On our packing lines, people stick round paper labels on gently curved goods by hand, and we want a machine to take over at the same tables.
Please design a six-axis collaborative robot arm with a label applicator on its end. The control box, the label dispenser and the tables exist.

1. Volume: 4,000 a year.
2. Payload and reach: 5 kg on the tool face, applicator included, at 850 mm from the shoulder's axis.
3. Motion: every joint turns 360° each way from its middle, at 180°/s.
4. Repeatability: the tool face returns to a taught place within ±0.1 mm.
5. Labels: paper, 40 mm across. The applicator takes one from the dispenser, holds it during the move and presses it on with up to 20 N. The goods' faces have a radius of 200 mm or more. There is no compressed air.
6. Touch: the arm measures forces and moments at the tool in every direction, up to 50 N and 10 Nm.
7. Power failure: every joint stops from full speed and holds the full load. A person must still be able to push the dead arm away by hand.
8. Sealing: IP54 for the arm. The applicator may be open.
9. Mass: at most 23 kg, without the cable to the control box.
10. Supply: 48 V DC from the box, behind a 10 A slow fuse, with about 200 W drawn in ordinary work. Commands come over one RS-485 pair in the same cable.
11. Table: four M8 bolts on a 132 mm circle, and two 8 mm pins opposite each other on that circle, midway between bolts.
12. Tool face: ISO 9409-1-50-4-M6, with 24 V beside it, because other tools will follow.
13. Service: a worn joint can be exchanged at the customer's with hand tools.

**Design reasoning**

**What each joint has to hold**

The worst load is the arm stretched level. The links are 425 and 392.2 mm long, and the tool face can stand another 141 mm beyond the first wrist axis, so full stretch is 958 mm. With estimated link masses, the shoulder holds 9.81 × (8.1×0.21 + 2.9×0.59 + 1.4×0.82 + 1.7×0.90 + 5×0.96) = 107 Nm. The elbow holds about 44 Nm. Wrist 1 holds 9.81 × (5×0.141 + 0.4×0.14 + 1.3×0.07) = 8.4 Nm, and wrist 2 about 5 Nm. Base and wrist 3 carry no weight about their axes in this load case.

**Two joint sizes**

One joint size would simplify stock. The large motor and gear weigh 1.94 kg, the small ones 0.54 kg. Three large sets in the wrists would add 1.4 × 9.81 × (0.82 + 0.82 + 0.89) = 35 Nm at the shoulder, which has nothing to spare. Small joints throughout give 11 Nm where 107 are needed. So base, shoulder and elbow share a 116 mm module, and the wrists a 77 mm one.

The upper arm runs 138 mm beside the base axis, and the forearm steps back 131 mm. The tubes then pass each other with 50 mm between them. In one plane, they would collide long before the arm is folded.

**Gear, motor and bearings round a hollow shaft**

A good planetary gear has about 3 arcminutes of play, or 0.7 mm at 850 mm. That rules it out, so each joint has a strain wave gear of 101:1, bought as a unit with its crossed roller bearing. At 180°/s the motor turns at 30 × 101 = 3,030 rpm, within its 3,100.

| Axes | Needed, Nm | Lasting / peak, Nm | Motor, Nm |
|---|---|---|---|
| Base, shoulder, elbow | 0 / 107 / 44 | 108 / 150 | 1.4 / 2.4 |
| Wrists 1, 2, 3 | 8.4 / 5 / 0 | 11 / 28 | 0.3 / 0.6 |

The large motor gives 1.4 × 101 = 141 Nm before gear losses, so the gear must be 76 % efficient to leave 108. At the base, the arm's sideways offset raises the tilting moment to about 110 Nm. The bearing takes this as 2 × 110 / 0.088 = 2.5 kN on its rollers, plus 0.2 kN of weight, to be confirmed against the supplier's rating.

An absolute ring on a tube from the output reads the joint's true angle to 19 bits. One count is 850 × 2π / 2¹⁹ = 0.01 mm at the tool.

**Stopping a fast rotor, yet yielding to a hand**

A friction brake would need a coil round the hollow shaft and a longer joint. Instead, a spring drops a hardened catch between the two arms of a steel star on the motor shaft. A solenoid of 16 × 15 mm holds it off with 1 W.

With three arms, a wrist's gap would last an estimated 4.6 ms at full speed, and the catch may need all of it. At 19.8 ms a turn, two arms make that 4.6 + 19.8 / 6 = 7.9 ms. In return, an arm comes by only every 180 / 101 = 1.8° of the joint, or 26 mm at 850 mm.

The star is pinched by a wave spring, so that it slips below the gear's limit for rare shocks; the supplier is to confirm that this lies above 1.25 × 212 = 265 Nm. With friction of 0.2, 300 N on two faces at 17.5 mm gives 300 × 2 × 0.2 × 0.0175 × 101 = 212 Nm, twice the shoulder's load. The elbow's spring gives 160 N and about 115 Nm, the wrists' 80 N and about 33 Nm.

**Two turns without slip rings**

Slip rings would allow endless turning, which nobody asks for, and would have to carry the whole supply. Fine-stranded wires twist along each axis instead: one turn each way over 124 mm in a large joint and 105 mm in a wrist. A bundle of 1.85 mm radius then needs (2π × 1.85 / 124)² / 2 = 0.4 % more length, which a slack loop beyond the joint's output gives. Each pole has three AWG 22 wires to the elbow, two in the forearm and two AWG 24 in the wrists. The RS-485 pair has its own plugs. Each joint has its own drive board, and a seventh board serves the tool.

**Links that come apart**

Large links meet in toothed lips, drawn together by two clamp halves with 30° cones. Two M5 screws at 7 Nm pull about 7 kN each, which the two cones turn into π × 7 / tan 38.5° = 28 kN. A slipping brake pushes the teeth apart with 210 / 0.041 / tan 30° = 8.9 kN, and the tilting moment adds 2 × 110 / 0.041 = 5.4 kN on one side. A brake may slip at up to a quarter above its 210 Nm, so base and shoulder slipping together need 1.25 × (8.9 + 2 × 210 / 41) = 24 kN. Screws at 4 Nm would give only 16 kN, and the teeth could part. At 7 Nm the screws are of class 10.9, and their heads press with 7,000 / 26.5 = 264 MPa. As 6061 yields at 276 MPa, the clamp halves are 7075. The clamps are to be tested.

The smaller of these clamps is 94 mm across, too wide for a 77 mm wrist. There, a thin collar slides over a 67 mm spigot and eight radial M3 screws draw it tight. A pin sets the angle.

**Castings, tubes and turned parts**

The housings have rooms wider than their openings, so a solid core can't be withdrawn. They are gravity die cast in A356 round sand cores, then machined where gear, motor and seals sit. The simple bearing carriers, six an arm, are pressure die cast. The foot is turned from thick-walled 6061 tube and milled.

The upper tube is 86 × 3 mm. Its section modulus of 15,700 mm³ leaves 210,000 / 15,700 = 13 MPa when the brake slips, so stiffness decides: a 60 mm tube with that wall would bend three times as far. Tubes are welded to turned ends.

**Feeling and holding a label**

The tool face stands on a 26 mm stem carried by three spokes, 10 mm wide and 7.5 mm thick. Six strain gauge bridges on them give three forces and three moments. The flange is 7075.

Without compressed air, suction needs a pump with a hose or a fan. A paper label weighs about 0.2 g, so 16 holes of 3.2 mm need only 0.002 N / 129 mm² = 15 Pa to carry it. A 45 mm fan of 2 W sits right behind the pad and needs one thin cable. The holes lie within 33 mm, so a 40 mm label covers them all. A 200 mm radius falls away by 20² / 400 = 1 mm at the label's edge, which 3 mm of foam can follow. The stem and pad are moulded, in PBT-GF30 and ABS.

**Keeping dust and splashes out**

Rubber rings cover the clamps and wrist screws. At the turning gaps they run on PTFE rings, with a shaft seal behind. Under each cap, 1.5 mm foam is squeezed to 1 mm.

**Building and exchanging**

Each joint is built as a module: stator, gear, shaft, carrier, brake, output flange, encoders, board. The modules are joined from the foot outward, and the free plugs pass through the hollow shafts. Grommets are set with each joint in mid-range, then the caps go on. To exchange a joint, one opens the caps, unplugs it and undoes four clamp screws at the base, shoulder or elbow, or sixteen small screws at wrist 1, 2 or 3.

**Check against the brief**

1. Volume: met by the processes chosen, as 12,000 large housings a year suit gravity die casting and 24,000 carriers pressure die casting.
2. Payload and reach: the reach is met, with 958 mm at full stretch; the payload is not shown yet. For a load centred at the tool face, the shoulder needs about 100 of 108 Nm at the 850 mm asked and 107 at full stretch, but on estimated link masses, which are to be weighed. There is almost no margin: a centre further out overloads the shoulder there, and wrist 1 from about 65 mm beyond the face. The motor's air gap works at 1.4 Nm / (2π × 0.026² × 0.022 m³) = 15 kPa, high for a closed, uncooled motor, so heating must be tested, and so must the gear's efficiency. At 70 % the motor would leave only 99 Nm, and would have to be longer.
3. Motion: the motors' 3,100 rpm cover the 3,030 needed by only 2 %, so speed under full load is to be tested. Range missed at the shoulder, where the elbow meets the table at about 104°, and at the elbow, where the folded arm meets itself from about 155°. Full turns would take a much taller foot and a wider arm, so the buyer is to be asked before release whether these ranges are enough. The life of the twisting wires is to be tested.
4. Repeatability: to be tested.
5. Labels: size met. Suction during fast moves and pressing on curves are to be tested.
6. Touch: to be tested.
7. Power failure: holding is met on calculated slip torque, as even a brake a quarter too weak gives the shoulder 158 Nm against 107. Catching is to be tested: a wrist's gap lasts an estimated 7.9 ms, and the catch may need 4.6 ms of it. Pushing the arm sideways takes 210 / 0.85 = 250 N at full reach, 310 N if the brake slips a quarter higher, and more nearer the shoulder, also to be tested. Lifting it from the shoulder with its load takes (210 + 100) / 0.85 = 365 N, too much for most people, so upward this is missed. The large joints need a hand release before the design is released, and the model has none. It must lift the catch by 3.5 mm through the sealed cap while the load leans on it, and how is still to be worked out. The arm must be carried while it is used, with 100 / 0.85 = 120 N plus the gear's friction.
8. IP54: to be tested.
9. Mass: met by calculation, about 20.8 of the 23 kg allowed; the first arm is to be weighed.
10. Supply: 48 V and RS-485 are met, as the foot's 8-pin socket takes both. 200 W is 4.2 A; whether ordinary work draws no more must still be worked out from its moves. Peaks of 12 A for seconds rely on the slow fuse and are to be tested.
11. Table: met, with four 8.5 mm holes on the 132 mm circle and two 8 mm pin holes midway between them.
12. Tool face: met, with four M6 threads on a 50 mm circle, a 31.5 mm recess, a 6 mm pin hole, and 24 V at an M8 socket.
13. Service: met with hand tools; the time is to be tested.

design.py (build123d, millimetres) builds the pieces and their assembly, and ends with product, the parts list, where each made piece names the folder of its shop programs. Part 1 of 3:

FILE: design.py
"""Six-axis collaborative arm, 5 kg at 850 mm, with a fan-suction label applicator."""

import math
from functools import cache

from build123d import *


class Sizes:
    """A named set of sizes."""

    def __init__(self, **sizes):
        self.__dict__.update(sizes)


# Axes
SHOULDER_HEIGHT = 162.5
UPPER_ARM = 425
FOREARM = 392.2
UPPER_ARM_OFFSET = 138
FOREARM_OFFSET = 131
WRIST_OFFSET = 133.3
WRIST_LENGTH = 99.7
TOOL_LENGTH = 99.6
AXES = ("base", "shoulder", "elbow", "wrist 1", "wrist 2", "wrist 3")
POSE = (-103, -5.5, -63, 63.5, 63.5, -95)
FOOT_TURN = -107
TRAVEL = 360
SPEED = 180
RATIO = 101

# Fits and allowances
EASE = 0.3
LEAD_IN = 0.5
SLIP = 0.04
PILOT = 0.02
PRESS = 0.04
LIGHT_PRESS = 0.015  # on the small motor shaft's thin, ground seats
BEARING_FIT = 0.012  # the outer rings slide in H7 seats
JOURNAL_FIT = 0.006  # k5
STOCK = 1.5
DIE_STOCK = 0.6
CORE_PRINT = 20
CAST_FILLET = 1.8
PITCH = {2.5: 0.45, 3: 0.5, 4: 0.7, 5: 0.8, 6: 1, 8: 1.25}
CLEARANCE = {2.5: 2.9, 3: 3.4, 4: 4.5, 5: 5.5, 6: 6.6}
HEAD = {2.5: 4.5, 3: 5.5, 4: 7, 5: 8.5}
COUNTERBORE = {3: 6, 4: 7.5}
KEY = {2.5: 2, 3: 2.5, 4: 3, 5: 4}

# Clamped connections: toothed lips with 30 degree cones
LARGE_CLAMP = Sizes(rim=88, neck=83, bore=75, throat=68, outside=110, shoulder=112, screws=98, band=113)
FOREARM_CLAMP = Sizes(rim=72, neck=67, bore=59, throat=52, outside=94, shoulder=96, screws=82, band=97)
FLANK = 30
RISE = math.tan(math.radians(FLANK))
LIP_LAND = 2.6
LIP_LENGTH = 7
NECK_FILLET = 1.5
THROAT_LENGTH = 14
TEETH = 16
TOOTH_HEIGHT = 1.5
TOOTH_LAND = 1.5
KEY_TOOTH_EXTRA = 3
KEY_CAVITY_EXTRA = 4  # the wide tooth only clocks: its flanks stand 0.25 clear, and the equal teeth bear
CAVITY_DEPTH = TOOTH_HEIGHT + TOOTH_LAND / 2 * RISE
FACE_RELIEF = 0.2  # the face round the vees stands back, so that the clamp presses on the flanks alone
CLAMP_WIDTH = 11.6
CLAMP_GAP = 1.2
CLAMP_PLAY = 0.5
CLAMP_MOUTH = 0.8
CLAMP_SEAT = 7.5
CLAMP_POCKET = 9
CLAMP_THREAD = 13
BAND_WIDTH = 14.4
BAND_STRETCH = 0.02

# Screwed connections of the wrist: the screws draw a thin collar tight on its spigot, and a pin keys the two
SPIGOT_D = 67
SPIGOT_LENGTH = 7
LEDGE = Sizes(bore=56, thick=4)
KEY_PIN = Sizes(d=3, length=8, seated=4.5, at=(SPIGOT_D + LEDGE.bore) / 4)
KEY_SLOT = Sizes(width=KEY_PIN.d + SLIP, end=KEY_PIN.at + EASE)  # radial, so that the spigot alone centres
COLLAR_D = 73.6
COLLAR_LENGTH = 7.2
WRIST_SCREWS = 8
WRIST_SCREW_ANGLES = [(k + 0.5) * 360 / WRIST_SCREWS for k in range(WRIST_SCREWS)]
WRIST_SCREW_AT = 3.5
WRIST_SCREW_LENGTH = 10
WRIST_SCREW_HEAD = 5.5
WRIST_COUNTERSINK = 6
WRIST_THREAD = 8
WRIST_BAND_D = 76.8
WRIST_BAND_WIDTH = 7.8

# Joint modules: z runs from the output to the cap, x through the side port
LARGE = Sizes(
    name="Large", d=116, wall=4, port_d=LARGE_CLAMP.shoulder, blend=6, face=-63.5, end=-56, rim=37, slope=20,
    cap_screws={45: 16, 315: 16, 135: 30, 225: 30},
    cap_rows=[(56.8, 39, 20), (55.8, 47, 15), (54.2, 54.5, 11), (52, 59.5, 8.5), (48.5, 62.8, 7), (43, 64.2, 7)],
    gear=-50.7, flange_d=88, hub_d=30, hub=6, seal_od=111, seal=5,
    spline_od=85, spline=10, flex_d=62.4, brim=3, generator_d=61.2,  # size 25 strain wave gear
    roller_id=66, roller_od=110, roller_pcd=88, roller=20.7, outer_ring=19, floor=8,
    screw=4, screw_length=30, gear_pcd=102, gear_screws=12, spline_pcd=74, spline_screws=TEETH, spline_screw_length=25,
    tube_id=18, tube_od=21, shaft_id=24, journal=30, rotor_seat=32, lip_seat=35, lip_seal_od=45,
    bearing_od=42, bearing=7, collar_d=48, collar=3, cam_pcd=40, cam_screw=2.5, cam_screw_length=10,
    stator_od=80, stator_shrink=0.09, rotor_od=52, rotor_press=0.04, stack=22, winding=3, post_pcd=86, carrier_d=85,
    clutch_spring=Sizes(bore=30.4, d=41.6, sheet=0.55, free=6.7, fitted=2.7, newtons=300),
    bearing_spring=Sizes(bore=35, d=41.4, sheet=0.7, free=2.5, newtons=160),
    star_od=62, star_hub=44, washer_od=42, clip_groove=28.6, clip=1.5, tube_bearing_od=27, hub_seat=8,
    motor_ring=Sizes(bore=39, d=46, pairs=33, pole=2), output_ring=Sizes(d=34, pairs=32, pole=1.5),
    board_d=96, board_flat=42, boot=11,
    axis_socket=(-41.5, 0, 0), port_socket=(31, -12.5, 180), motor_socket=(19.5, 22.5, -35),  # x, y and facing
    axis_bus_socket=(-5.5, -18, -90), port_bus_socket=(37.5, -3.5, 0),
    rated=108, peak=150)
SMALL = Sizes(
    name="Small", d=77, wall=3.5, port_d=75, blend=5, face=-49, end=-48.3, rim=26, slope=23.5,
    cap_screws={60: 20, 300: 20, 180: 40},
    cap_rows=[(37.5, 28, 23.5), (36.7, 36, 16.5), (36, 44, 8.8), (34.2, 50.5, 2.8), (31.6, 54, 0.4), (27.5, 55.5, 0)],
    gear=-46, flange_d=58, hub_d=18, hub=10, seal_od=71, seal=4,
    spline_od=50, spline=6, flex_d=35.2, brim=2.4, generator_d=34,  # size 14 strain wave gear
    roller_id=38, roller_od=70, roller_pcd=54, roller=15.1, outer_ring=12, floor=6.5,
    screw=3, screw_length=20, gear_pcd=64, gear_screws=6, spline_pcd=44, spline_screws=WRIST_SCREWS, spline_screw_length=20,
    tube_id=10, tube_od=13, shaft_id=14, journal=17, rotor_seat=18, lip_seat=20, lip_seal_od=28,
    bearing_od=26, bearing=5, collar_d=23, collar=2,
    stator_od=50, stator_shrink=0.07, rotor_od=29, rotor_press=0.025, stack=15, winding=4, post_pcd=58, carrier_d=55,
    clutch_spring=Sizes(bore=17.4, d=23.6, sheet=0.3, free=4.3, fitted=2, newtons=80),
    bearing_spring=Sizes(bore=21, d=25.4, sheet=0.4, free=2.2, newtons=65),
    star_od=40, star_hub=26, washer_od=24, clip_groove=16.2, clip=1, tube_bearing_od=18, hub_seat=3.4,
    motor_ring=Sizes(bore=31, d=36, pairs=26, pole=2), output_ring=Sizes(d=29, pairs=32, pole=1.28),
    board_d=66, board_flat=26, boot=13.5,
    axis_socket=(-23, -7.6, 90), port_socket=(21.6, 2.6, 105), motor_socket=(17.8, 15.8, 15),  # x, y and facing
    axis_bus_socket=(-15.9, -3.2, 180), port_bus_socket=(24.1, -7.2, 15),
    rated=11, peak=28)
ELBOW_CLUTCH_SPRING = Sizes(**{**vars(LARGE.clutch_spring), "sheet": 0.45, "newtons": 160})
WRIST_SOCKET = (24.5, -23.5, 0)  # on the large board, for the elbow

# Common to both sizes
SPLINE_RECESS = 4.5
SPLINE_PILOT = 1.2
SPLINE_THREAD = 9
SEAL_LEAD_IN = (0.8, 2)
PORT_WEB = 32
WEB = 4
WEB_RELIEF = 0.5
LIP_SEAL = 4
LIP_SEAL_SEAT = 3
WEAR_WALL = 3
WEAR_FLANGE = 0.5
SLEEVE_WALL = 4
SLOTS = 18
POLES = 16
CAM_SCREWS = 4
CARRIER = 4
CARRIER_LIP = 1.5
CARRIER_PILOT = 2.6
HEAT_WALL = Sizes(at=35.5, width=6, foot=7.2, first=66, arc=80)
HEAT_PAD = Sizes(free=1.5, fitted=1.2)
POST_D = 8
POST_SPOT = 12
POST_THREAD = 7
POST_ANGLES = (90, 210, 330)
FLAT_ANGLE = 15
LEAD_ANGLE = 30
LEAD_NOTCH = 9
STANDOFF = 20
STANDOFF_SEAT = 7.5
BOARD = 1.6
BOARD_HOLE = 3.2
SOCKET_PEG = Sizes(d=1.7, ahead=9.68, apart=5)  # Molex Nano-Fit 105314
THRUST_RING = 2.5
THRUST_NOSE = 1
STAR = 2
STAR_ARMS = 2
STAR_ARM = Sizes(root=9, tip=5)
STAR_CORNER = 1
BRAKE_PLAY = 0.2
WASHER = 1
KEYWAY = Sizes(width=3, depth=1)
WAVE_GAP = 1.5
WAVES = 3
CLUTCH_TURNS = 3
CLUTCH_WAVES = 3.5
CATCH_HEAD = Sizes(d=9.8, height=4, edge=0.2)
CATCH_CONE = Sizes(tip=3.5, angle=60)
CATCH_D = 6
CATCH_LENGTH = 29
CATCH_STROKE = 3.5
CATCH_POST = Sizes(bore=10, width=20, inward=2, outward=8, height=CATCH_STROKE + CATCH_HEAD.height)
SPRING_OD = 7.5
SPRING_WIRE = 0.5
SPRING_COILS = 10
SPRING_FITTED = STANDOFF - CATCH_POST.height
SPRING_FREE = 23
SOLENOID = Sizes(d=16, height=15, nose=8.4, pins=13, ohms=72)
HUB = Sizes(spigot=25, wall=2, disc=1.5, floor=0.8, relief=0.4)
TUBE_BEARING = 4
MOTOR_RING = Sizes(thick=4, bed=0.5, chip=1.2)
OUTPUT_RING = Sizes(thick=2.2, behind=0.5, tracks=3.6, chip=0.9)
READER_GAP = 0.5  # to each chip at its highest; a gauge that stands on the standoffs holds both rings there while their adhesive sets
AXIS_GROMMET = Sizes(lip=0.8, below=0.8, above=1.2, wall=1.4, grip=1.5, bores=(3.7, 3.7, 3.1, 2.8, 2.8, 2.8))

# Caps
CAP_WALL = 2
CAP_BEAD = 0.5
CAP_BEAD_ROWS = [(0, 0), (0.1, 1.5), (0.5, 2.8), (1.5, 3.7), (3, 4.1)]
CAP_LIP = Sizes(wall=0.8, gap=0.3, play=0.2)  # it centres the gasket
CAP_PANEL = Sizes(angle=140, width=20, top=38, heights=(0.45, 0.8), border=2.5)
CAP_THREAD = 5
CAP_SPOT = 8
CAP_BOSS = 7
CAP_NOTCH = 6.4
GASKET = 1.5  # closed-cell EPDM foam, which the thin covers can squeeze; adhesive on one side
GASKET_FITTED = 1
GASKET_WIDTH = 2.8
SCREW_SEAL = Sizes(bore=2.9, d=6, thick=0.5)  # tight on its screw

for s in (LARGE, SMALL):  # heights of the faces that the parts stack on
    s.front_bearing = s.gear - 0.5 - s.bearing
    s.tube_seat = s.front_bearing - WAVE_GAP
    s.ring = s.gear + s.spline
    s.cam_top = s.ring - 0.5
    s.web = s.ring + s.roller + s.brim
    s.seal_top = s.gear + SPLINE_RECESS - SEAL_LEAD_IN[1] + 0.1
    s.underside = s.face if s is LARGE else s.face - SPIGOT_LENGTH
    s.screw_seat = s.underside + s.screw + 0.2
    s.input_seal = s.web + WEB_RELIEF + LIP_SEAL_SEAT
    s.stator = s.web + WEB_RELIEF + WEB + 1 + s.winding
    s.carrier = s.stator + s.stack + s.winding + 3
    s.deck = s.carrier + CARRIER
    s.thrust = s.deck - CARRIER_LIP
    s.star = s.thrust + THRUST_RING
    s.keyway = s.star + STAR - 0.5
    s.clutch = s.star + STAR + WASHER
    s.washers = [s.star + STAR] + [s.clutch + s.clutch_spring.fitted] * (s is LARGE)  # the second backs a spring that is wider than the circlip
    s.circlip = s.star + STAR + len(s.washers) * WASHER + s.clutch_spring.fitted
    s.board = s.deck + STANDOFF
    s.motor_code, s.code = (s.board - ring.chip - READER_GAP for ring in (MOTOR_RING, OUTPUT_RING))
    s.shelf = s.motor_code - MOTOR_RING.thick - MOTOR_RING.bed
    s.tube_shoulder = s.code - OUTPUT_RING.thick - OUTPUT_RING.behind - TUBE_BEARING
    s.shaft_end = s.tube_shoulder - HUB.relief - HUB.floor
    s.catch_y = -s.star_od / 2 - 2.5
    s.cap_screw_at = s.d / 2 - s.wall - CAP_BOSS / 2
    s.bearing_seat = s.bearing_od + BEARING_FIT
    s.tube_bearing = Sizes(journal=s.tube_od - 1, bearing_od=s.tube_bearing_od, bearing=TUBE_BEARING)
    for b in (s, s.tube_bearing):
        b.inner_ring_od = round(b.journal + 0.32 * (b.bearing_od - b.journal), 1)

# Housings: the port's length, and how far port and cap stand above the module's zero
LARGE_HOUSING = Sizes(module=LARGE, port=UPPER_ARM_OFFSET + LARGE.face, rise=0)
WRIST_3_HOUSING = Sizes(module=SMALL, port=WRIST_LENGTH + SMALL.face, rise=0)
WRIST_1_HOUSING = Sizes(module=SMALL, port=WRIST_3_HOUSING.port, rise=8)
WRIST_2_HOUSING = Sizes(module=SMALL, rise=0,
                        port=WRIST_OFFSET - UPPER_ARM_OFFSET + FOREARM_OFFSET + SMALL.face - WRIST_1_HOUSING.rise)
HOUSINGS = (LARGE_HOUSING,) * 3 + (WRIST_1_HOUSING, WRIST_2_HOUSING, WRIST_3_HOUSING)

# Foot: four M8 bolts on a circle of 132, and two holes for 8 mm pins
FOOT_D = 151
FOOT_HEIGHT = SHOULDER_HEIGHT + LARGE.face
FOOT_SKIRT = 26
FOOT_GROOVE = Sizes(z=4, width=1.5, depth=0.8)
FOOT_BORE = 100
FOOT_PCD = 132
FOOT_HOLE = 8.5
FOOT_BOLT = 40
FOOT_PIN = (8, 10)
SCALLOP_R = 8.2
SCALLOP_SPREAD = 42
SCALLOP_FLOOR = 28
COVER_RECESS = (120, 4)
GASKET_RECESS = 107
COVER = 1.5
COVER_PCD = 112
COVER_THREAD = 8
WIRE_BUSH = Sizes(bore=3.8, length=4, at=20.5)
FOOT_SOCKET = Sizes(z=14, thread=16, pitch=1.5, spot=22, face=74.5, length=10)

# Tubes and elbow bend
UPPER_TUBE_D = 86
FOREARM_TUBE_D = 75
TUBE_WALL = 3
FLARE_RIM = 11
FLARE = 24
TUBE_END = 30
TUBE_SPIGOT = 8
TUBE_PLAY = 0.3
WIRE_CLIP = Sizes(tube=UPPER_TUBE_D, bore=3.8, wall=1.2, width=12, at=35, z=64)
FOREARM_CLIP = Sizes(tube=FOREARM_TUBE_D, bore=3.2, wall=1.2, width=12, at=30, z=68)
WRIST_END = 8
WRIST_END_BORE = 50
BEND_REACH = 64
BEND_END_D = FOREARM_CLAMP.shoulder
BEND_FLATTENING = 7
BEND_WALL = 4
UPPER_TUBE_LENGTH = UPPER_ARM - 2 * (LARGE_HOUSING.port + TUBE_END)
FOREARM_TUBE_LENGTH = FOREARM - BEND_REACH - TUBE_END - WRIST_1_HOUSING.port - WRIST_END

# Tool end; its face is ISO 9409-1-50-4-M6
TOOL_D = 75
TOOL_HOUSING = 44
TOOL_EDGE = 3.5
TOOL_FACE = TOOL_LENGTH + SMALL.face
FLANGE_D = 63
FLANGE_PCD = 50
FLANGE_RECESS = (31.5, 6.2)
FLANGE_THREAD = 8
FLANGE_PIN = (6, 6.2)
TOOL_BOLT = 12
DOWEL = Sizes(d=FLANGE_PIN[0], length=10)
BULKHEAD = (26, 29)
BULKHEAD_BORE = 41
SENSOR = Sizes(spokes=3, web=7.5, gap=3, stem=26, pcd=48, window_at=17, window=7, window_arc=60)
SENSOR_SCREW = Sizes(d=4, length=10, angles=range(30, 360, 60))
TOOL_SEAL = Sizes(bore=61, cord=1.5, z=41.8, groove_d=61.5, groove=2)
TOOL_STANDOFF = 5
TOOL_POST_ANGLES = (60, 180, 300)
GAUGE_FOIL = Sizes(d=12, width=6, thick=0.3)
TOOL_BOARD = 55
BOARD_TIE = Sizes(x=-17, y=6, facing=60, hole=2.6, span=6)
TOOL_SUPPLY_SOCKET = (15.5, 12, 180)
TOOL_BUS_SOCKET = (2, 21, 180)
TOOL_LINE_SOCKET = (-13, -13, -35)
GAUGE_SOCKET = (-4.5, 13.5, -90)  # on the underside
TOOL_SOCKET = Sizes(z=16, thread=8, pitch=1, spot=12, face=37, length=8, angle=-135)

# Label applicator: z runs out from the tool face, x toward the label
ADAPTER = 4
ADAPTER_SPIGOT = 3  # ISO 9409-1, 31.5 h7
STEM = Sizes(inner=37, outer=62, width=30, top=51, shoulder=7, blend=3, roof=2.4, wall=3, boss=5.4, screw_x=51, screw_y=9.5, screw=13)
HEAD_WIDTH = 50
HEAD_ROOT = 56
HEAD_TIP = 112
PADDLE = 4
PADDLE_EDGE = 1.2
SEAM_STEP = 0.8
FAN = Sizes(z=86, size=45, depth=10, holes=37, seat=4, throat=42.5)
GRILLE = Sizes(d=41, pitch=4.6, slot=2.6, rows=9, bar=1.6, bars=3, bar_pitch=10.5)
PAD_FACE = 82
PAD_WALL = 2
PAD_FILLET = PAD_WALL / 2
PAD_SCREW_SEAT = 79
PAD_HOLES = Sizes(d=3.2, pitch=7, rows=4)
FOAM = 3
WIRE_WAY = Sizes(z=42, d=6, width=13, height=8)
GROMMET = Sizes(x=44, z=29, hole=6, barb=0.6)
TAPPING = Sizes(d=2.9, pilot=2.4, clearance=3.2, boss=6)
TOOL_CABLE_D = 4
PLUG_LENGTH = 33
DRAFT = 1

# Currents in amps: the tool's, a wrist's at its rated torque and full speed, and the fuses
VOLTS = 48
EFFICIENCY = 0.7
TOOL_AMPS = 0.35
WRIST_AMPS = round(SMALL.rated * math.radians(SPEED) / EFFICIENCY / VOLTS, 2)
WRIST_FUSE = 6
ARM_FUSE = 10

# Nets in the order of their pins
BUS = {"BUS_A": "orange", "BUS_B": "white"}
PHASES = ("U", "V", "W")
TOOL_LINES = {"AI2": "white", "AI3": "brown", "DI1": "green", "DI0": "yellow", "+24V": "grey", "DO1": "pink", "DO0": "blue", "GND": "red"}
BRIDGES = [f"{strain}_{spoke + 1}" for spoke in range(SENSOR.spokes) for strain in ("BEND", "SHEAR")]
GAUGE_LINES = {"EXCITE": "red", **{f"{bridge}{side}": colour for bridge in BRIDGES for side, colour in (("P", "green"), ("N", "white"))}, "GND": "black"}

BOTTOM = (Align.CENTER, Align.CENTER, Align.MIN)
TOP = (Align.CENTER, Align.CENTER, Align.MAX)


# ---------------------------------------------------------------- Sketches and features that several pieces share

def polar(radius, angle, z=0):
    return radius * math.cos(math.radians(angle)), radius * math.sin(math.radians(angle)), z


def spaced(count, first=0):
    return [first + 360 * k / count for k in range(count)]


def radial(radius, angle, z):
    """A place on a cylinder, with its z pointing outward."""
    return Rot(0, 0, angle) * Pos(radius, 0, z) * Rot(0, 90, 0)


def half_section(corners):
    """The section of a round piece from (radius, z) corners; a third number chamfers a corner or, if negative, rounds it."""
    with BuildSketch(Plane.XZ) as section:
        Polygon(*[corner[:2] for corner in corners], align=None)
        for r, z, ease in (corner for corner in corners if len(corner) == 3):
            vertex = section.vertices().sort_by_distance((r, z, 0))[0]
            if ease > 0:
                chamfer(vertex, ease)
            else:
                fillet(vertex, -ease)
    return section.sketch


def ring_section(inside, outside, bottom, top):
    return [(inside / 2, bottom), (outside / 2, bottom), (outside / 2, top), (inside / 2, top)]


def drilled_depth(d, thread):
    return thread + 1.6 * PITCH[d]


@cache
def tapped_hole(d, thread):
    """A blind thread that runs down from z = 0, with the tap drill's run-out."""
    core, depth = (d - PITCH[d]) / 2, drilled_depth(d, thread)
    with BuildPart() as hole:
        revolve(half_section([(0, 0), (d / 2, 0), (d / 2, -thread), (core, -thread), (core, -depth),
                              (0, -depth - core * math.tan(math.radians(20)))]), Axis.Z)
    return hole.part


def lip_section(c, bore, face=0, way=1, relief=0):
    """A clamp lip, from that bore over the mating face to the end of its neck."""
    cone = LIP_LAND + (c.rim - c.neck) / 2 * RISE
    corners = [(bore / 2, relief), (c.rim / 2, relief), (c.rim / 2, LIP_LAND), (c.neck / 2, cone, -NECK_FILLET), (c.neck / 2, LIP_LENGTH, -NECK_FILLET)]
    return [(r, face + way * z, *ease) for r, z, *ease in corners]


@cache
def cavities(c, extra=KEY_CAVITY_EXTRA):
    """Radial vees that stand on z = 0; the wide one along +x clocks the connection."""
    with BuildPart() as vees:
        for angle in spaced(TEETH):
            flat = extra / 2 if angle == 0 else 0
            foot = flat + CAVITY_DEPTH / RISE
            with BuildSketch(Plane.YZ.rotated((0, 0, angle)).offset(c.throat / 2 - 2)):
                Polygon((-foot, 0), (foot, 0), *[(y, CAVITY_DEPTH) for y in sorted({flat, -flat}, reverse=True)], align=None)
            extrude(amount=(c.rim - c.throat) / 2 + 3)
    return vees.part


@cache
def teeth(c):
    """The teeth that enter those vees; they hang from z = 0."""
    with BuildPart() as crown:
        add(cavities(c, KEY_TOOTH_EXTRA), rotation=(180, 0, 0))
        revolve(half_section(ring_section(c.bore, c.rim, -TOOTH_HEIGHT, 0)), Axis.Z, mode=Mode.INTERSECT)
    return crown.part


def cast_lip_section(c):
    return [(c.throat / 2, THROAT_LENGTH + 1), *lip_section(c, c.throat, relief=FACE_RELIEF)]


def collar_section():
    """A collar, from the ledge that the spigot stops on to the end of its outside."""
    return [(LEDGE.bore / 2, SPIGOT_LENGTH, EASE), (SPIGOT_D / 2, SPIGOT_LENGTH), (SPIGOT_D / 2, 0, EASE), (COLLAR_D / 2, 0, EASE),
            (COLLAR_D / 2, COLLAR_LENGTH)]


def key_slot(angle=0):
    """The key pin's slot in a collar's ledge; it is open to the bore."""
    with BuildSketch(Plane.XY.rotated((0, 0, angle)).offset(SPIGOT_LENGTH)) as slot:
        SlotCenterPoint((LEDGE.bore / 2, 0), (KEY_SLOT.end, 0), KEY_SLOT.width)
    return slot.sketch


@cache
def collar_holes():
    """The countersunk radial holes of a collar whose face is z = 0."""
    with BuildPart() as holes:
        with Locations(*[radial(COLLAR_D / 2 + 0.05, angle, WRIST_SCREW_AT) for angle in WRIST_SCREW_ANGLES]):
            Cylinder(CLEARANCE[3] / 2, (COLLAR_D - SPIGOT_D) / 2 + 1, align=TOP)
            Cone(1, WRIST_COUNTERSINK / 2 + 0.05, WRIST_COUNTERSINK / 2 + 0.05 - 1, align=TOP)
    return holes.part


# ---------------------------------------------------------------- Foot

def foot_section():
    top = FOOT_HEIGHT - LIP_LENGTH
    recess_d, recess = COVER_RECESS
    root, below, above = FOOT_D / 2 - FOOT_GROOVE.depth, FOOT_GROOVE.z, FOOT_GROOVE.z + FOOT_GROOVE.width
    return [*lip_section(LARGE_CLAMP, LARGE_CLAMP.throat, FOOT_HEIGHT, -1, FACE_RELIEF), (LARGE.port_d / 2, top), (FOOT_D / 2, FOOT_SKIRT, -20),
            (FOOT_D / 2, above, EASE), (root, above), (root, below), (FOOT_D / 2, below, EASE),
            (FOOT_D / 2, 0, 1.5), (recess_d / 2, 0, LEAD_IN), (recess_d / 2, recess), (GASKET_RECESS / 2, recess),
            (GASKET_RECESS / 2, recess + GASKET_FITTED), (FOOT_BORE / 2, recess + GASKET_FITTED, EASE),
            (FOOT_BORE / 2, top - 22), (LARGE_CLAMP.throat / 2, top - 4)]


def make_foot():
    with BuildSketch() as scallop:
        apex = -SCALLOP_R / math.sin(math.radians(SCALLOP_SPREAD))
        x, y, _ = polar(FOOT_D / 3, SCALLOP_SPREAD)
        Polygon((apex, 0), (apex + x, -y), (apex + x, y), align=None)
        fillet(scallop.vertices().sort_by(Axis.X)[0], SCALLOP_R)
    with BuildPart() as foot:
        revolve(half_section(foot_section()), Axis.Z)
        with Locations((0, 0, FOOT_HEIGHT)):
            add(cavities(LARGE_CLAMP), rotation=(180, 0, 0), mode=Mode.SUBTRACT)
        with BuildSketch(Plane.XY.offset(SCALLOP_FLOOR)):
            with PolarLocations(FOOT_PCD / 2, 4, 45):
                add(scallop.sketch)
        extrude(amount=FOOT_HEIGHT, mode=Mode.SUBTRACT)
        with PolarLocations(FOOT_PCD / 2, 4, 45):
            Cylinder(FOOT_HOLE / 2, SCALLOP_FLOOR, align=BOTTOM, mode=Mode.SUBTRACT)
        with PolarLocations(FOOT_PCD / 2, 2, 90):
            Cylinder(FOOT_PIN[0] / 2, FOOT_PIN[1], align=BOTTOM, mode=Mode.SUBTRACT)
        underside = foot.edges().filter_by(GeomType.CIRCLE).group_by(Axis.Z)[0]
        chamfer(underside.filter_by(lambda edge: edge.radius < FOOT_HOLE), LEAD_IN)
        with Locations(*[polar(COVER_PCD / 2, angle, COVER_RECESS[1]) for angle in spaced(4, 45)]):
            add(tapped_hole(3, COVER_THREAD), rotation=(180, 0, 0), mode=Mode.SUBTRACT)
        with Locations(radial(FOOT_SOCKET.face, 180, FOOT_SOCKET.z)):
            Cone(FOOT_SOCKET.spot / 2, FOOT_SOCKET.spot / 2 + 3, 3, align=BOTTOM, mode=Mode.SUBTRACT)  # a spot face with a chamfered rim
            Cylinder(FOOT_SOCKET.thread / 2, FOOT_SOCKET.face - FOOT_BORE / 2 + 2, align=TOP, mode=Mode.SUBTRACT)
    return foot.part


def make_foot_gasket():
    with BuildPart() as part:
        with BuildSketch():
            Circle(FOOT_BORE / 2 + GASKET_WIDTH)
            Circle(FOOT_BORE / 2, mode=Mode.SUBTRACT)
        extrude(amount=GASKET)
    return part.part


def make_foot_cover():
    with BuildPart() as cover:
        with BuildSketch():
            Circle(COVER_RECESS[0] / 2 - LEAD_IN)
            with PolarLocations(COVER_PCD / 2, 4, 45):
                Circle(CLEARANCE[3] / 2, mode=Mode.SUBTRACT)
        extrude(amount=COVER)
    return cover.part


# ---------------------------------------------------------------- Joint housings

def rim_plane(s, rise=0):
    """The slanted face that the cap sits on."""
    return Plane(Pos(0, 0, s.rim + rise) * Rot(0, -s.slope, 0))


def port_plane(h):
    """The port's mating face, with z pointing into the housing."""
    return Plane((h.port, 0, h.rise), x_dir=(0, 0, 1), z_dir=(-1, 0, 0))


def port_shoulder(h):
    return LIP_LENGTH if h.module is LARGE else COLLAR_LENGTH


def cap_spots(s, rise=0):
    """The level faces that the cap's bosses stand on."""
    places = [polar(s.cap_screw_at, angle) for angle in s.cap_screws]
    return [(x, y, round(s.rim + rise + (x - CAP_SPOT / 2) * math.tan(math.radians(s.slope)) - 0.2, 1)) for x, y, _ in places]


def gear_angles(s):
    return spaced(s.gear_screws)


def post_spots(s):
    return [polar(s.post_pcd / 2 - 1, angle, s.carrier) for angle in POST_ANGLES]


@cache
def housing_skin(h):
    """The outside as cast, with stock on its three ends."""
    s = h.module
    with BuildPart() as skin:
        Cylinder(s.d / 2, 2 * s.d, rotation=(0, 0, 180))
        with Locations(port_plane(h)):
            Cylinder(s.port_d / 2, h.port, align=BOTTOM)
        fillet(skin.edges().filter_by(GeomType.BSPLINE), s.blend)
        split(bisect_by=port_plane(h).offset(port_shoulder(h) - STOCK))
        split(bisect_by=Plane.XY.offset(s.end - STOCK))
        split(bisect_by=rim_plane(s, h.rise).offset(STOCK), keep=Keep.BOTTOM)
        with BuildSketch(port_plane(h).offset(-STOCK)):
            Circle((LARGE_CLAMP.rim if s is LARGE else COLLAR_D) / 2 + STOCK)
        extrude(amount=port_shoulder(h))
    return skin.part


@cache
def housing_core(h):
    """The room inside the casting, with its three prints."""
    s = h.module
    inside, floor, top = s.d / 2 - s.wall, s.web + s.floor, h.rise + s.d / 2 + CORE_PRINT
    mouth, throat = ((LARGE_CLAMP.throat if s is LARGE else d) / 2 - STOCK for d in (SPIGOT_D, LEDGE.bore))
    behind, sleeve = THROAT_LENGTH if s is LARGE else SPIGOT_LENGTH + LEDGE.thick, s.stator_od / 2 + SLEEVE_WALL
    with BuildPart() as port:
        revolve(half_section([(0, behind), (s.port_d / 2 - s.wall, behind, -2), (s.port_d / 2 - s.wall, h.port), (0, h.port)]), Axis.Z)
        if h.port - behind - s.d / 2 < s.wall:  # a web ties a short port to the gear's wall
            with Locations((floor - h.rise, 0, behind)):
                Box(s.d, PORT_WEB, s.d, align=(Align.MAX, Align.CENTER, Align.CENTER), mode=Mode.SUBTRACT)
        with Locations((0, 0, -CORE_PRINT)):
            Cylinder(throat, CORE_PRINT + h.port, align=BOTTOM)
            Cylinder(mouth, CORE_PRINT + SPIGOT_LENGTH - STOCK, align=BOTTOM)
    with BuildPart() as core:
        with Locations(port_plane(h)):
            add(port.part)
        # The gear's wall stays closed across the port; above it the wires pass
        with Locations((0, 0, floor)):
            Cylinder(s.d / 2 + 0.5, s.d, align=TOP, mode=Mode.SUBTRACT)
        revolve(Rot(0, 0, 180) * half_section([(0, floor), (inside, floor, -CAST_FILLET), (inside, top), (0, top)]), Axis.Z)
        revolve(half_section([(0, floor - 1), (sleeve + 2, floor - 1), (sleeve + 2, floor), (sleeve, floor, -CAST_FILLET),
                              (sleeve, s.carrier - 0.7), (0, s.carrier - 0.7)]), Axis.Z, mode=Mode.SUBTRACT)
        with Locations(*[polar(s.post_pcd / 2, angle, floor) for angle in POST_ANGLES]):
            Cylinder(POST_D / 2, s.carrier + STOCK - floor, align=BOTTOM, mode=Mode.SUBTRACT)
        for angle, (_, _, z) in zip(s.cap_screws, cap_spots(s, h.rise)):
            with BuildSketch(Plane.XY.rotated((0, 0, angle)).offset(z - 2 * CAP_THREAD)):
                with Locations((s.cap_screw_at + h.port / 2, 0)):
                    SlotCenterToCenter(h.port, CAP_BOSS)
            extrude(amount=top, mode=Mode.SUBTRACT)
        revolve(half_section([
            (0, s.end - CORE_PRINT), (s.roller_od / 2 - STOCK, s.end - CORE_PRINT), (s.roller_od / 2 - STOCK, s.web - STOCK, -2),
            (s.lip_seal_od / 2 - 2, s.web - STOCK), (s.lip_seal_od / 2 - 2, s.web + WEB_RELIEF + WEB),
            (s.stator_od / 2 - STOCK, s.web + WEB_RELIEF + WEB, -CAST_FILLET), (s.stator_od / 2 - STOCK, s.deck), (0, s.deck)]), Axis.Z)
        with BuildSketch(Plane.YZ.rotated((0, 0, LEAD_ANGLE))):
            with Locations((0, s.stator + s.stack - 1)):
                RectangleRounded(LEAD_NOTCH, 2 * LEAD_NOTCH, 1.5, align=(Align.CENTER, Align.MIN))
        extrude(amount=s.stator_od / 2 + SLEEVE_WALL + 1)
    return core.part


def gear_bore(s):
    """Seats of the output seal, the crossed roller bearing and the input seal."""
    relief = s.gear_pcd / 2 - s.screw - 1
    return [(s.seal_od / 2 + EASE, s.end), (s.seal_od / 2, s.end + EASE), (s.seal_od / 2, s.seal_top),
            (s.roller_od / 2, s.seal_top + 0.5), (s.roller_od / 2, s.web), (relief, s.web),
            (relief - WEB_RELIEF, s.web + WEB_RELIEF), (s.lip_seal_od / 2, s.web + WEB_RELIEF, EASE),
            (s.lip_seal_od / 2, s.input_seal), (s.lip_seal_od / 2 - 3, s.input_seal)]


def port_section(h):
    """The turned end of the port, from its bore to its shoulder."""
    if h.module is LARGE:
        return cast_lip_section(LARGE_CLAMP)
    return [(LEDGE.bore / 2, SPIGOT_LENGTH + LEDGE.thick + 0.5), *collar_section()]


def housing(h):
    s, kept = h.module, port_section(h)
    with BuildPart() as port_cut:
        revolve(half_section([(0, kept[0][1]), *kept, (s.d, port_shoulder(h)), (s.d, -2 * STOCK), (0, -2 * STOCK)]), Axis.Z)
        if s is SMALL:
            extrude(key_slot(), amount=kept[0][1] - SPIGOT_LENGTH)
    with BuildPart() as part:
        add(housing_skin(h))
        add(housing_core(h), mode=Mode.SUBTRACT)
        split(bisect_by=Plane.XY.offset(s.end))
        split(bisect_by=rim_plane(s, h.rise), keep=Keep.BOTTOM)
        bore = gear_bore(s)
        revolve(half_section([(0, s.end), *bore, (0, bore[-1][1])]), Axis.Z, mode=Mode.SUBTRACT)
        with Locations((0, 0, s.stator)):
            Cylinder(s.stator_od / 2, s.deck - s.stator, align=BOTTOM, mode=Mode.SUBTRACT)
        with Locations(port_plane(h)):
            add(port_cut.part, mode=Mode.SUBTRACT)
            add(cavities(LARGE_CLAMP) if s is LARGE else collar_holes(), mode=Mode.SUBTRACT)
        with Locations(*[polar(s.gear_pcd / 2, angle, s.web) for angle in gear_angles(s)]):
            Cylinder(s.screw / 2, s.floor + LEAD_IN, align=BOTTOM, mode=Mode.SUBTRACT)
        with Locations(*post_spots(s)):
            Cylinder(POST_SPOT / 2, 2 * STOCK, align=BOTTOM, mode=Mode.SUBTRACT)
        with Locations(*[polar(s.post_pcd / 2, angle, s.carrier) for angle in POST_ANGLES]):
            add(tapped_hole(3, POST_THREAD), mode=Mode.SUBTRACT)
        with Locations(*cap_spots(s, h.rise)):
            Cylinder(CAP_SPOT / 2, CAP_SPOT, align=BOTTOM, mode=Mode.SUBTRACT)
            add(tapped_hole(3, CAP_THREAD + 1), mode=Mode.SUBTRACT)
    return part.part


def make_large_housing():
    return housing(LARGE_HOUSING)


def make_wrist_1_housing():
    return housing(WRIST_1_HOUSING)


def make_wrist_2_housing():
    return housing(WRIST_2_HOUSING)


def make_wrist_3_housing():
    return housing(WRIST_3_HOUSING)


# ---------------------------------------------------------------- Caps and gaskets

def dome(rows, ruled=False):
    """A loft through slanted sections (radius seen along z, height, slant)."""
    with BuildPart() as body:
        for r, z, slant in rows:
            with BuildSketch(Plane(Pos(0, 0, z) * Rot(0, -slant, 0))):
                Ellipse(r / math.cos(math.radians(slant)) + 0.001, r)
        loft(ruled=ruled)
    return body.part


def cap_seats(s):
    return [(x, y, z + length - CAP_THREAD) for (x, y, z), length in zip(cap_spots(s), s.cap_screws.values())]


def cap_slot(s, angle, z, width):
    """A slot that runs outward from a cap screw."""
    with BuildSketch(Plane.XY.rotated((0, 0, angle)).offset(z)) as slot:
        with Locations((s.cap_screw_at + CAP_SPOT, 0)):
            SlotCenterToCenter(2 * CAP_SPOT, width)
    return slot.sketch


def rim_ellipse(s, radius):
    """What a cylinder of that radius shows in the rim's plane."""
    with BuildSketch() as outline:
        Ellipse(radius / math.cos(math.radians(s.slope)), radius)
    return outline.sketch


def gasket_edge(s):
    return s.d / 2 + CAP_BEAD - CAP_LIP.wall - CAP_LIP.play


def gasket_place(s):
    return Location(rim_plane(s)) * Pos((GASKET_FITTED + CAP_LIP.gap) / 2 * math.tan(math.radians(s.slope)), 0, 0)


@cache
def gasket_recess(s):
    """The room inside the cap's lip."""
    wall, depth = gasket_edge(s) + CAP_LIP.play, GASKET_FITTED / math.cos(math.radians(s.slope))
    return dome([(wall, s.rim, s.slope), (wall - 0.03, s.rim + depth, s.slope)], True)


@cache
def cap_relief(s, step):
    """The small cap has a rib under its long screw, and beside that a panel that rises in two steps."""
    border = step * CAP_PANEL.border
    with BuildPart() as relief:
        with BuildSketch(Plane.XY.rotated((0, 0, CAP_PANEL.angle))):
            with Locations((s.d / 2, 0)):
                Rectangle(CAP_PANEL.width - border, CAP_PANEL.width - 2 * border)
        extrude(amount=CAP_PANEL.top - border, taper=2 * DRAFT)
        if step:
            extrude(cap_slot(s, 180, 0, CAP_NOTCH - 1), amount=cap_seats(s)[-1][2] + 1, taper=DRAFT)
        add(dome([(r + CAP_PANEL.heights[step], z + 0.2, slant) for r, z, slant in s.cap_rows]), mode=Mode.INTERSECT)
    return relief.part


@cache
def cap_skin(s):
    edge = s.d / 2 + CAP_BEAD
    with BuildPart() as skin:
        add(dome([(edge - inward, s.rim + up, s.slope) for inward, up in CAP_BEAD_ROWS]))
        split(bisect_by=rim_plane(s).offset(CAP_LIP.gap))
        add(dome(s.cap_rows))
        for step in range(len(CAP_PANEL.heights) if s is SMALL else 0):
            add(cap_relief(s, step))
        for angle, (_, _, z) in zip(s.cap_screws, cap_seats(s)):
            extrude(cap_slot(s, angle, z, CAP_NOTCH), amount=20, taper=-2 * DRAFT, mode=Mode.SUBTRACT)
    return skin.part


@cache
def cap_room(s):
    with BuildPart() as room:
        add(dome([(r - CAP_WALL, z - CAP_WALL, slant) for r, z, slant in s.cap_rows]))
        for angle, (_, _, foot), (_, _, seat) in zip(s.cap_screws, cap_spots(s), cap_seats(s)):
            extrude(cap_slot(s, angle, foot - 6, CAP_NOTCH), amount=seat - foot + 6, taper=-DRAFT / 2, mode=Mode.SUBTRACT)
            extrude(cap_slot(s, angle, seat - CAP_WALL, CAP_NOTCH + 3), amount=20, taper=-2 * DRAFT, mode=Mode.SUBTRACT)
    return room.part


@cache
def cap_feet(s):
    with BuildPart() as feet:
        with Locations(*cap_spots(s)):
            Cone(CAP_NOTCH / 2 - 0.3, CAP_NOTCH / 2 - 0.2, 5, align=BOTTOM)
    return feet.part


@cache
def cap_holes(s):
    with BuildPart() as holes:
        for spot, length in zip(cap_spots(s), s.cap_screws.values()):
            with Locations(spot):
                Cone(CLEARANCE[3] / 2 + 0.3, CLEARANCE[3] / 2 - 0.05, length - CAP_THREAD, align=BOTTOM)
    return holes.part


def cap(s):
    with BuildPart() as part:
        add(cap_skin(s))
        add(gasket_recess(s), mode=Mode.SUBTRACT)
        add(cap_room(s), mode=Mode.SUBTRACT)
        add(cap_feet(s))
        add(cap_holes(s), mode=Mode.SUBTRACT)
    return part.part


def make_large_cap():
    return cap(LARGE)


def make_small_cap():
    return cap(SMALL)


def gasket(s):
    with BuildPart() as part:
        with BuildSketch():
            add(rim_ellipse(s, gasket_edge(s)))
            add(rim_ellipse(s, gasket_edge(s) - GASKET_WIDTH), mode=Mode.SUBTRACT)
        extrude(amount=GASKET)
    return part.part


def make_large_gasket():
    return gasket(LARGE)


def make_small_gasket():
    return gasket(SMALL)


# ---------------------------------------------------------------- Clamps, flat rings and wear rings

def clamp_section(c):
    root, mouth, side = c.rim / 2 + CLAMP_PLAY, c.neck / 2 + CLAMP_MOUTH, CLAMP_WIDTH / 2
    narrow, wide = (LIP_LAND + (c.rim / 2 - r) * RISE for r in (root, mouth))
    return [(mouth, -side, EASE), (c.outside / 2, -side, LEAD_IN), (c.outside / 2, side, LEAD_IN), (mouth, side, EASE),
            (mouth, wide), (root, narrow), (root, -narrow), (mouth, -wide)]


def clamp_half(c):
    with BuildPart() as half:
        revolve(half_section(clamp_section(c)), Axis.Z, 180)
        split(bisect_by=Plane.ZX.offset(CLAMP_GAP / 2))
        with BuildSketch(Plane.XZ.offset(-CLAMP_SEAT)):
            with Locations(((c.screws + CLAMP_POCKET) / 2, 0)):
                SlotCenterToCenter(CLAMP_POCKET, CLAMP_POCKET)
        extrude(amount=-c.outside / 2, mode=Mode.SUBTRACT)
        with Locations(Pos(c.screws / 2, CLAMP_SEAT, 0) * Rot(-90, 0, 0)):
            Hole(CLEARANCE[5] / 2, CLAMP_SEAT)
        with Locations((-c.screws / 2, CLAMP_GAP / 2, 0)):
            add(tapped_hole(5, CLAMP_THREAD), rotation=(90, 0, 0), mode=Mode.SUBTRACT)
    return half.part


def make_large_clamp_half():
    return clamp_half(LARGE_CLAMP)


def make_forearm_clamp_half():
    return clamp_half(FOREARM_CLAMP)


def flat_ring(seat, outside, width):
    """Drawn as moulded; fitted, it is stretched on its seat and its edges press on both neighbours."""
    inside = seat * (1 - BAND_STRETCH)
    with BuildPart() as ring:
        revolve(half_section([(inside / 2, -width / 2), (outside / 2, -width / 2, -0.6),
                              (outside / 2, width / 2, -0.6), (inside / 2, width / 2)]), Axis.Z)
    return ring.part


def make_large_flat_ring():
    return flat_ring(LARGE_CLAMP.outside, LARGE_CLAMP.band, BAND_WIDTH)


def make_forearm_flat_ring():
    return flat_ring(FOREARM_CLAMP.outside, FOREARM_CLAMP.band, BAND_WIDTH)


def make_wrist_flat_ring():
    return flat_ring(COLLAR_D, WRIST_BAND_D, WRIST_BAND_WIDTH)


def wear_ring_section(s):
    """The flat ring's edge runs on the flange, and holds it against the housing."""
    seat, face, top = s.seal_od / 2 + PRESS, s.end - WEAR_FLANGE, s.seal_top - s.seal - 0.1
    return [(seat - WEAR_WALL, face), (s.d / 2 - EASE, face), (s.d / 2 - EASE, s.end), (seat, s.end), (seat, top), (seat - WEAR_WALL, top)]


def wear_ring(s):
    with BuildPart() as ring:
        revolve(half_section(wear_ring_section(s)), Axis.Z)
    return ring.part


def make_large_wear_ring():
    return wear_ring(LARGE)


def make_small_wear_ring():
    return wear_ring(SMALL)


# ---------------------------------------------------------------- Tubes and elbow bend

def tube(d, length):
    with BuildPart() as part:
        with BuildSketch():
            Circle(d / 2)
            Circle(d / 2 - TUBE_WALL, mode=Mode.SUBTRACT)
        extrude(amount=length)
    return part.part


def make_upper_tube():
    return tube(UPPER_TUBE_D, UPPER_TUBE_LENGTH)


def make_forearm_tube():
    return tube(FOREARM_TUBE_D, FOREARM_TUBE_LENGTH)


def tube_end_section(c, d):
    spigot = (d - TUBE_PLAY) / 2 - TUBE_WALL
    return [*lip_section(c, c.bore), (c.shoulder / 2, LIP_LENGTH), (c.shoulder / 2, FLARE_RIM, -3), (d / 2, FLARE, -10),
            (d / 2, TUBE_END), (spigot, TUBE_END), (spigot, TUBE_END + TUBE_SPIGOT, LEAD_IN),
            (c.bore / 2, TUBE_END + TUBE_SPIGOT, LEAD_IN)]


def tube_end(c, d):
    with BuildPart() as end:
        revolve(half_section(tube_end_section(c, d)), Axis.Z)
        add(teeth(c))
    return end.part


def make_upper_tube_end():
    return tube_end(LARGE_CLAMP, UPPER_TUBE_D)


def make_forearm_elbow_end():
    return tube_end(FOREARM_CLAMP, FOREARM_TUBE_D)


def wrist_end_section(stock=0):
    """It stops on the collar's face, just short of the ledge."""
    spigot, plug, end = (SPIGOT_D - SLIP) / 2 + stock, (FOREARM_TUBE_D - TUBE_PLAY) / 2 - TUBE_WALL, EASE - SPIGOT_LENGTH
    return [(WRIST_END_BORE / 2, end, 1), (spigot, end, LEAD_IN + stock), (spigot, -stock), (FOREARM_TUBE_D / 2, -stock),
            (FOREARM_TUBE_D / 2, WRIST_END), (plug, WRIST_END), (plug, WRIST_END + TUBE_SPIGOT, LEAD_IN),
            (plug - 2.5, WRIST_END + TUBE_SPIGOT, LEAD_IN), (plug - 2.5, 5), (WRIST_END_BORE / 2, 2)]


def make_forearm_wrist_end():
    with BuildPart() as end:
        revolve(half_section(wrist_end_section()), Axis.Z)
        with Locations(*[radial(SPIGOT_D / 2, angle, -WRIST_SCREW_AT) for angle in WRIST_SCREW_ANGLES]):
            Cylinder(3 / 2, (SPIGOT_D - WRIST_END_BORE) / 2 + 1, align=TOP, mode=Mode.SUBTRACT)
        with Locations((KEY_PIN.at, 0, -SPIGOT_LENGTH)):
            Cylinder(KEY_PIN.d / 2, KEY_PIN.seated, align=BOTTOM, mode=Mode.SUBTRACT)
    return end.part

def bend_planes():
    """The bend's mating faces toward elbow and forearm, with z pointing into it."""
    return (Plane((0, 0, LARGE.face), x_dir=(1, 0, 0), z_dir=(0, 0, -1)),
            Plane((BEND_REACH, 0, -FOREARM_OFFSET), x_dir=(0, 0, 1), z_dir=(-1, 0, 0)))


def bend_loft(wall):
    """A quarter turn of round sections, each spanning from the throat to the back."""
    top, side = LARGE.face - LIP_LENGTH, BEND_REACH - LIP_LENGTH
    with BuildPart() as body:
        for k in range(9):
            turn = math.radians(90 * k / 8)
            along, down = 1 - math.cos(turn), math.sin(turn)
            inward = BEND_FLATTENING * math.sin(2 * turn) ** 2
            throat = Vector(LARGE.port_d / 2 + (side - LARGE.port_d / 2) * (k / 8) ** 2, 0, top + (BEND_END_D / 2 - FOREARM_OFFSET - top) * down)
            back = Vector(-LARGE.port_d / 2 + (side + LARGE.port_d / 2) * along + inward * math.cos(turn), 0,
                          top - (BEND_END_D / 2 + FOREARM_OFFSET + top) * down + inward * down)
            across = throat - back
            with BuildSketch(Plane((throat + back) / 2, x_dir=across, z_dir=across.cross(Vector(0, 1, 0)))):
                Circle(across.length / 2 - wall)
        loft()
    return body.part


@cache
def bend_skin():
    with BuildPart() as skin:
        add(bend_loft(0))
        for plane, c in zip(bend_planes(), (LARGE_CLAMP, FOREARM_CLAMP)):
            with Locations(plane.offset(-STOCK)):
                Cylinder(c.rim / 2 + STOCK, LIP_LENGTH + STOCK + 1, align=BOTTOM)
    return skin.part


@cache
def bend_core():
    with BuildPart() as core:
        add(bend_loft(BEND_WALL))
        for plane in bend_planes():
            split(bisect_by=plane.offset(THROAT_LENGTH))
        for plane, c in zip(bend_planes(), (LARGE_CLAMP, FOREARM_CLAMP)):
            with Locations(plane.offset(-CORE_PRINT)):
                Cylinder(c.throat / 2 - STOCK, CORE_PRINT + THROAT_LENGTH + 1, align=BOTTOM)
    return core.part


def make_elbow_bend():
    with BuildPart() as bend:
        add(bend_skin())
        add(bend_core(), mode=Mode.SUBTRACT)
        for plane, c in zip(bend_planes(), (LARGE_CLAMP, FOREARM_CLAMP)):
            kept, reach = cast_lip_section(c), c.rim / 2 + 2 * STOCK
            cut = half_section([(0, kept[0][1]), *kept, (reach, LIP_LENGTH), (reach, -2 * STOCK), (0, -2 * STOCK)])
            revolve(plane * cut, Axis(plane.origin, plane.z_dir), mode=Mode.SUBTRACT)
            with Locations(plane):
                add(cavities(c), mode=Mode.SUBTRACT)
    return bend.part


# ---------------------------------------------------------------- Made pieces inside a joint

def output_flange_section(s):
    """It enters the output seal from outside, cone first."""
    top, hub_end, bore, track = s.gear + SPLINE_RECESS, s.face - s.hub, (s.tube_od + 1) / 2, s.flange_d / 2
    if s is LARGE:
        outside = [*lip_section(LARGE_CLAMP, s.hub_d, s.face), (track, s.face + LIP_LENGTH)]
    else:
        spigot = (SPIGOT_D - SLIP) / 2
        outside = [(s.hub_d / 2, s.underside), (spigot, s.underside, LEAD_IN), (spigot, s.face), (track, s.face)]
    return [(bore, hub_end, EASE), (s.hub_d / 2, hub_end, 1), *outside, (track, top - SEAL_LEAD_IN[1], -1), (track - SEAL_LEAD_IN[0], top),
            ((s.spline_od + PILOT) / 2, top, EASE), ((s.spline_od + PILOT) / 2, s.gear), (s.bearing_seat / 2, s.gear, LEAD_IN),
            (s.bearing_seat / 2, s.tube_seat), (bore, s.tube_seat, EASE)]


def spline_angles(s):
    """The screws lie between the teeth, or between the radial threads."""
    return spaced(s.spline_screws, 180 / TEETH if s is LARGE else 0)


def spline_holes(s, z):
    return [polar(s.spline_pcd / 2, angle, z) for angle in spline_angles(s)]


def output_flange(s):
    with BuildPart() as flange:
        revolve(half_section(output_flange_section(s)), Axis.Z)
        if s is LARGE:
            with Locations((0, 0, s.face)):
                add(teeth(LARGE_CLAMP))
        else:
            with Locations(*[radial(SPIGOT_D / 2, angle, s.face - WRIST_SCREW_AT) for angle in WRIST_SCREW_ANGLES]):
                add(tapped_hole(3, WRIST_THREAD), mode=Mode.SUBTRACT)
            with Locations((KEY_PIN.at, 0, s.underside)):
                Cylinder(KEY_PIN.d / 2, KEY_PIN.seated, align=BOTTOM, mode=Mode.SUBTRACT)
        with Locations(*spline_holes(s, s.screw_seat)):
            Cylinder(CLEARANCE[s.screw] / 2, s.gear - s.screw_seat, align=BOTTOM, mode=Mode.SUBTRACT)
            Cylinder(COUNTERBORE[s.screw] / 2, 2 * s.screw, align=TOP, mode=Mode.SUBTRACT)
    return flange.part


def make_large_output_flange():
    return output_flange(LARGE)


def make_small_output_flange():
    return output_flange(SMALL)


def cable_tube_section(s):
    start, seat, journal = s.face - s.hub, (s.tube_od + 1 - SLIP) / 2, (s.tube_bearing.journal + JOURNAL_FIT) / 2
    return [(s.tube_id / 2, start, -1), (seat, start, LEAD_IN), (seat, s.tube_seat), (seat + 1.2, s.tube_seat),
            (seat + 1.2, s.tube_seat + 1), (s.tube_od / 2, s.tube_seat + 1), (s.tube_od / 2, s.tube_shoulder),
            (journal, s.tube_shoulder), (journal, s.code, EASE), (s.tube_id / 2, s.code, -LEAD_IN)]


def cable_tube(s):
    with BuildPart() as part:
        revolve(half_section(cable_tube_section(s)), Axis.Z)
    return part.part


def make_large_cable_tube():
    return cable_tube(LARGE)


def make_small_cable_tube():
    return cable_tube(SMALL)


def motor_shaft_section(s, grinding=0):
    journal = (s.journal + JOURNAL_FIT) / 2 + grinding
    pilot = (s.rotor_seat - PILOT) / 2 if s is LARGE else (s.rotor_seat + LIGHT_PRESS) / 2 + grinding
    seat, brake = (s.rotor_seat + s.rotor_press) / 2 + grinding, (s.journal - SLIP) / 2
    track, rear, groove = s.lip_seat / 2 + grinding, s.thrust - s.bearing, s.circlip + s.clip
    if s is LARGE:
        socket, floor = HUB.spigot / 2 - grinding, s.shaft_end - s.hub_seat - 1
        end = [(brake, groove), (brake, s.shaft_end, EASE), (socket, s.shaft_end, EASE), (socket, floor), (s.shaft_id / 2, floor - LEAD_IN)]
    else:
        end = [(brake + grinding, groove), (brake + grinding, s.shaft_end, EASE), (s.shaft_id / 2, s.shaft_end, EASE)]
    return [(s.shaft_id / 2, s.front_bearing, EASE), (journal, s.front_bearing, LEAD_IN), (journal, s.front_bearing + s.bearing),
            (pilot, s.front_bearing + s.bearing), (pilot, s.cam_top), (s.collar_d / 2, s.cam_top, EASE),
            (s.collar_d / 2, s.cam_top + s.collar, EASE), (track, s.cam_top + s.collar), (track, s.stator, LEAD_IN),
            (seat, s.stator), (seat, rear), (journal, rear), (journal, s.thrust - 0.5), (brake, s.thrust),
            (brake, s.circlip - 0.1), (s.clip_groove / 2, s.circlip - 0.1), (s.clip_groove / 2, groove), *end]


def cam_holes(s, z):
    """The cam inside the flexible bearing is 45.2 across in size 25, and 25.1 in size 14, which leaves no room for threads."""
    return [polar(s.cam_pcd / 2, angle, z) for angle in spaced(CAM_SCREWS)] if s is LARGE else []


def motor_shaft(s):
    with BuildPart() as shaft:
        revolve(half_section(motor_shaft_section(s)), Axis.Z)
        if s is LARGE:
            with Locations(*cam_holes(s, s.cam_top)):
                Cylinder(CLEARANCE[s.cam_screw] / 2, s.collar, align=BOTTOM, mode=Mode.SUBTRACT)
        with BuildSketch(Plane.YZ.offset(KEYWAY.depth - s.journal / 2)):
            with Locations((0, s.shaft_end)):
                SlotCenterToCenter(2 * (s.shaft_end - s.keyway), KEYWAY.width, rotation=90)
        extrude(amount=-KEYWAY.depth, mode=Mode.SUBTRACT)
    return shaft.part


def make_large_motor_shaft():
    return motor_shaft(LARGE)


def make_small_motor_shaft():
    return motor_shaft(SMALL)


def encoder_hub_section(s):
    """Steel like the shaft, so that heat leaves its fit alone: it is pressed into the large shaft's ground bore, or over the small one's
    ground end. It stops on the shaft's end, carries the motor's ring, and centres the cable tube by a ball bearing."""
    bore, pilot, rim = (s.tube_bearing_od + BEARING_FIT) / 2, (s.motor_ring.bore - SLIP) / 2, s.motor_ring.d / 2
    bottom, floor, under, top = s.shaft_end - s.hub_seat, s.shaft_end + HUB.floor, s.shelf - HUB.disc, s.tube_shoulder + TUBE_BEARING
    neck = bore + HUB.wall
    if s is LARGE:
        seat, lip = (HUB.spigot + PRESS) / 2, (s.tube_od + 1) / 2
        grip = [(lip, floor), (lip, bottom, EASE), (seat, bottom, LEAD_IN), (seat, s.shaft_end), (neck, s.shaft_end, EASE)]
    else:
        seat, lip = (s.journal - SLIP - LIGHT_PRESS) / 2, s.shaft_id / 2 + EASE
        grip = [(lip, floor), (lip, s.shaft_end), (seat, s.shaft_end), (seat, bottom, EASE), (neck, bottom, EASE)]
    return [*grip, (neck, under), (rim, under, EASE), (rim, s.shelf), (pilot, s.shelf), (pilot, top, EASE), (bore, top, EASE), (bore, floor)]


def encoder_hub(s):
    with BuildPart() as hub:
        revolve(half_section(encoder_hub_section(s)), Axis.Z)
    return hub.part


def make_large_encoder_hub():
    return encoder_hub(LARGE)


def make_small_encoder_hub():
    return encoder_hub(SMALL)


def heat_wall_outline(width):
    with BuildSketch() as outline:
        with BuildLine(mode=Mode.PRIVATE) as middle:
            CenterArc((0, 0), HEAT_WALL.at, HEAT_WALL.first, HEAT_WALL.arc)
        SlotArc(middle.edge(), width)
    return outline.sketch


def standoff_seats(s):
    return [polar(s.post_pcd / 2, angle, s.deck) for angle in POST_ANGLES]


def carrier_casting(s):
    """The die casting, with stock on the faces that are cut. Its post backs the catch; the large one's wall cools the transistors."""
    stock, bottom = DIE_STOCK, s.carrier - CARRIER_PILOT
    under = s.carrier - stock
    hub, rim, roof = s.bearing_od / 2 + 3, s.stator_od / 2 - 2.5, s.carrier + 1
    with BuildPart() as pockets:
        revolve(half_section([(hub, bottom), (rim, bottom), (rim - 0.4, roof, -1), (hub + 0.4, roof, -1)]), Axis.Z)
        for plane, rib in ((Plane.XZ, 6), (Plane.YZ, 3)):
            with BuildSketch(plane):
                Polygon((-rib / 2, bottom), (rib / 2, bottom), (rib / 2 + 0.5, roof + 1), (-rib / 2 - 0.5, roof + 1), align=None)
            extrude(amount=s.stator_od, both=True, mode=Mode.SUBTRACT)
    with BuildSketch() as post:
        with Locations((0, s.catch_y + CATCH_POST.inward)):
            RectangleRounded(CATCH_POST.width, CATCH_POST.inward + CATCH_POST.outward, 2, align=(Align.CENTER, Align.MAX))
    with BuildPart() as casting:
        with BuildSketch(Plane.XY.offset(s.deck), mode=Mode.PRIVATE) as outline:
            Circle(s.carrier_d / 2)
            split(bisect_by=Plane.ZX.offset(s.catch_y - CATCH_POST.outward))
            add(post.sketch)
            with Locations(*[Rot(0, 0, angle) * Pos(s.post_pcd / 4, 0) for angle in POST_ANGLES]):
                SlotCenterToCenter(s.post_pcd / 2, POST_D + 1)
        extrude(outline.sketch, amount=s.deck - under, dir=(0, 0, -1), taper=2 * DRAFT)
        with Locations((0, 0, bottom)):
            Cone(s.stator_od / 2 + stock - 0.1, s.stator_od / 2 + stock, under - bottom, align=BOTTOM)
        add(pockets.part, mode=Mode.SUBTRACT)
        extrude(Pos(0, 0, s.deck) * post.sketch, amount=CATCH_POST.height, taper=2 * DRAFT)
        with Locations(*standoff_seats(s)):
            Cone(STANDOFF_SEAT / 2 - 0.3, STANDOFF_SEAT / 2 - 0.4, stock, align=BOTTOM)
        with Locations((0, s.catch_y, s.deck)):
            Cone(CATCH_POST.bore / 2 - stock - 0.2, CATCH_POST.bore / 2 - stock + 0.3, CATCH_POST.height, align=BOTTOM, mode=Mode.SUBTRACT)
        if s is LARGE:
            loft([Pos(0, 0, z) * heat_wall_outline(width) for z, width in ((s.deck, HEAT_WALL.foot), (s.board - HEAT_PAD.fitted, HEAT_WALL.width))], ruled=True)
        seat, lip = s.bearing_od / 2 - stock, s.bearing_od / 2 - 1 - stock
        revolve(half_section([(0, bottom), (seat + 0.2, bottom), (seat - 0.2, s.thrust - stock), (lip + 0.1, s.thrust - stock),
                              (lip - 0.1, s.deck), (0, s.deck)]), Axis.Z, mode=Mode.SUBTRACT)
    return casting.part
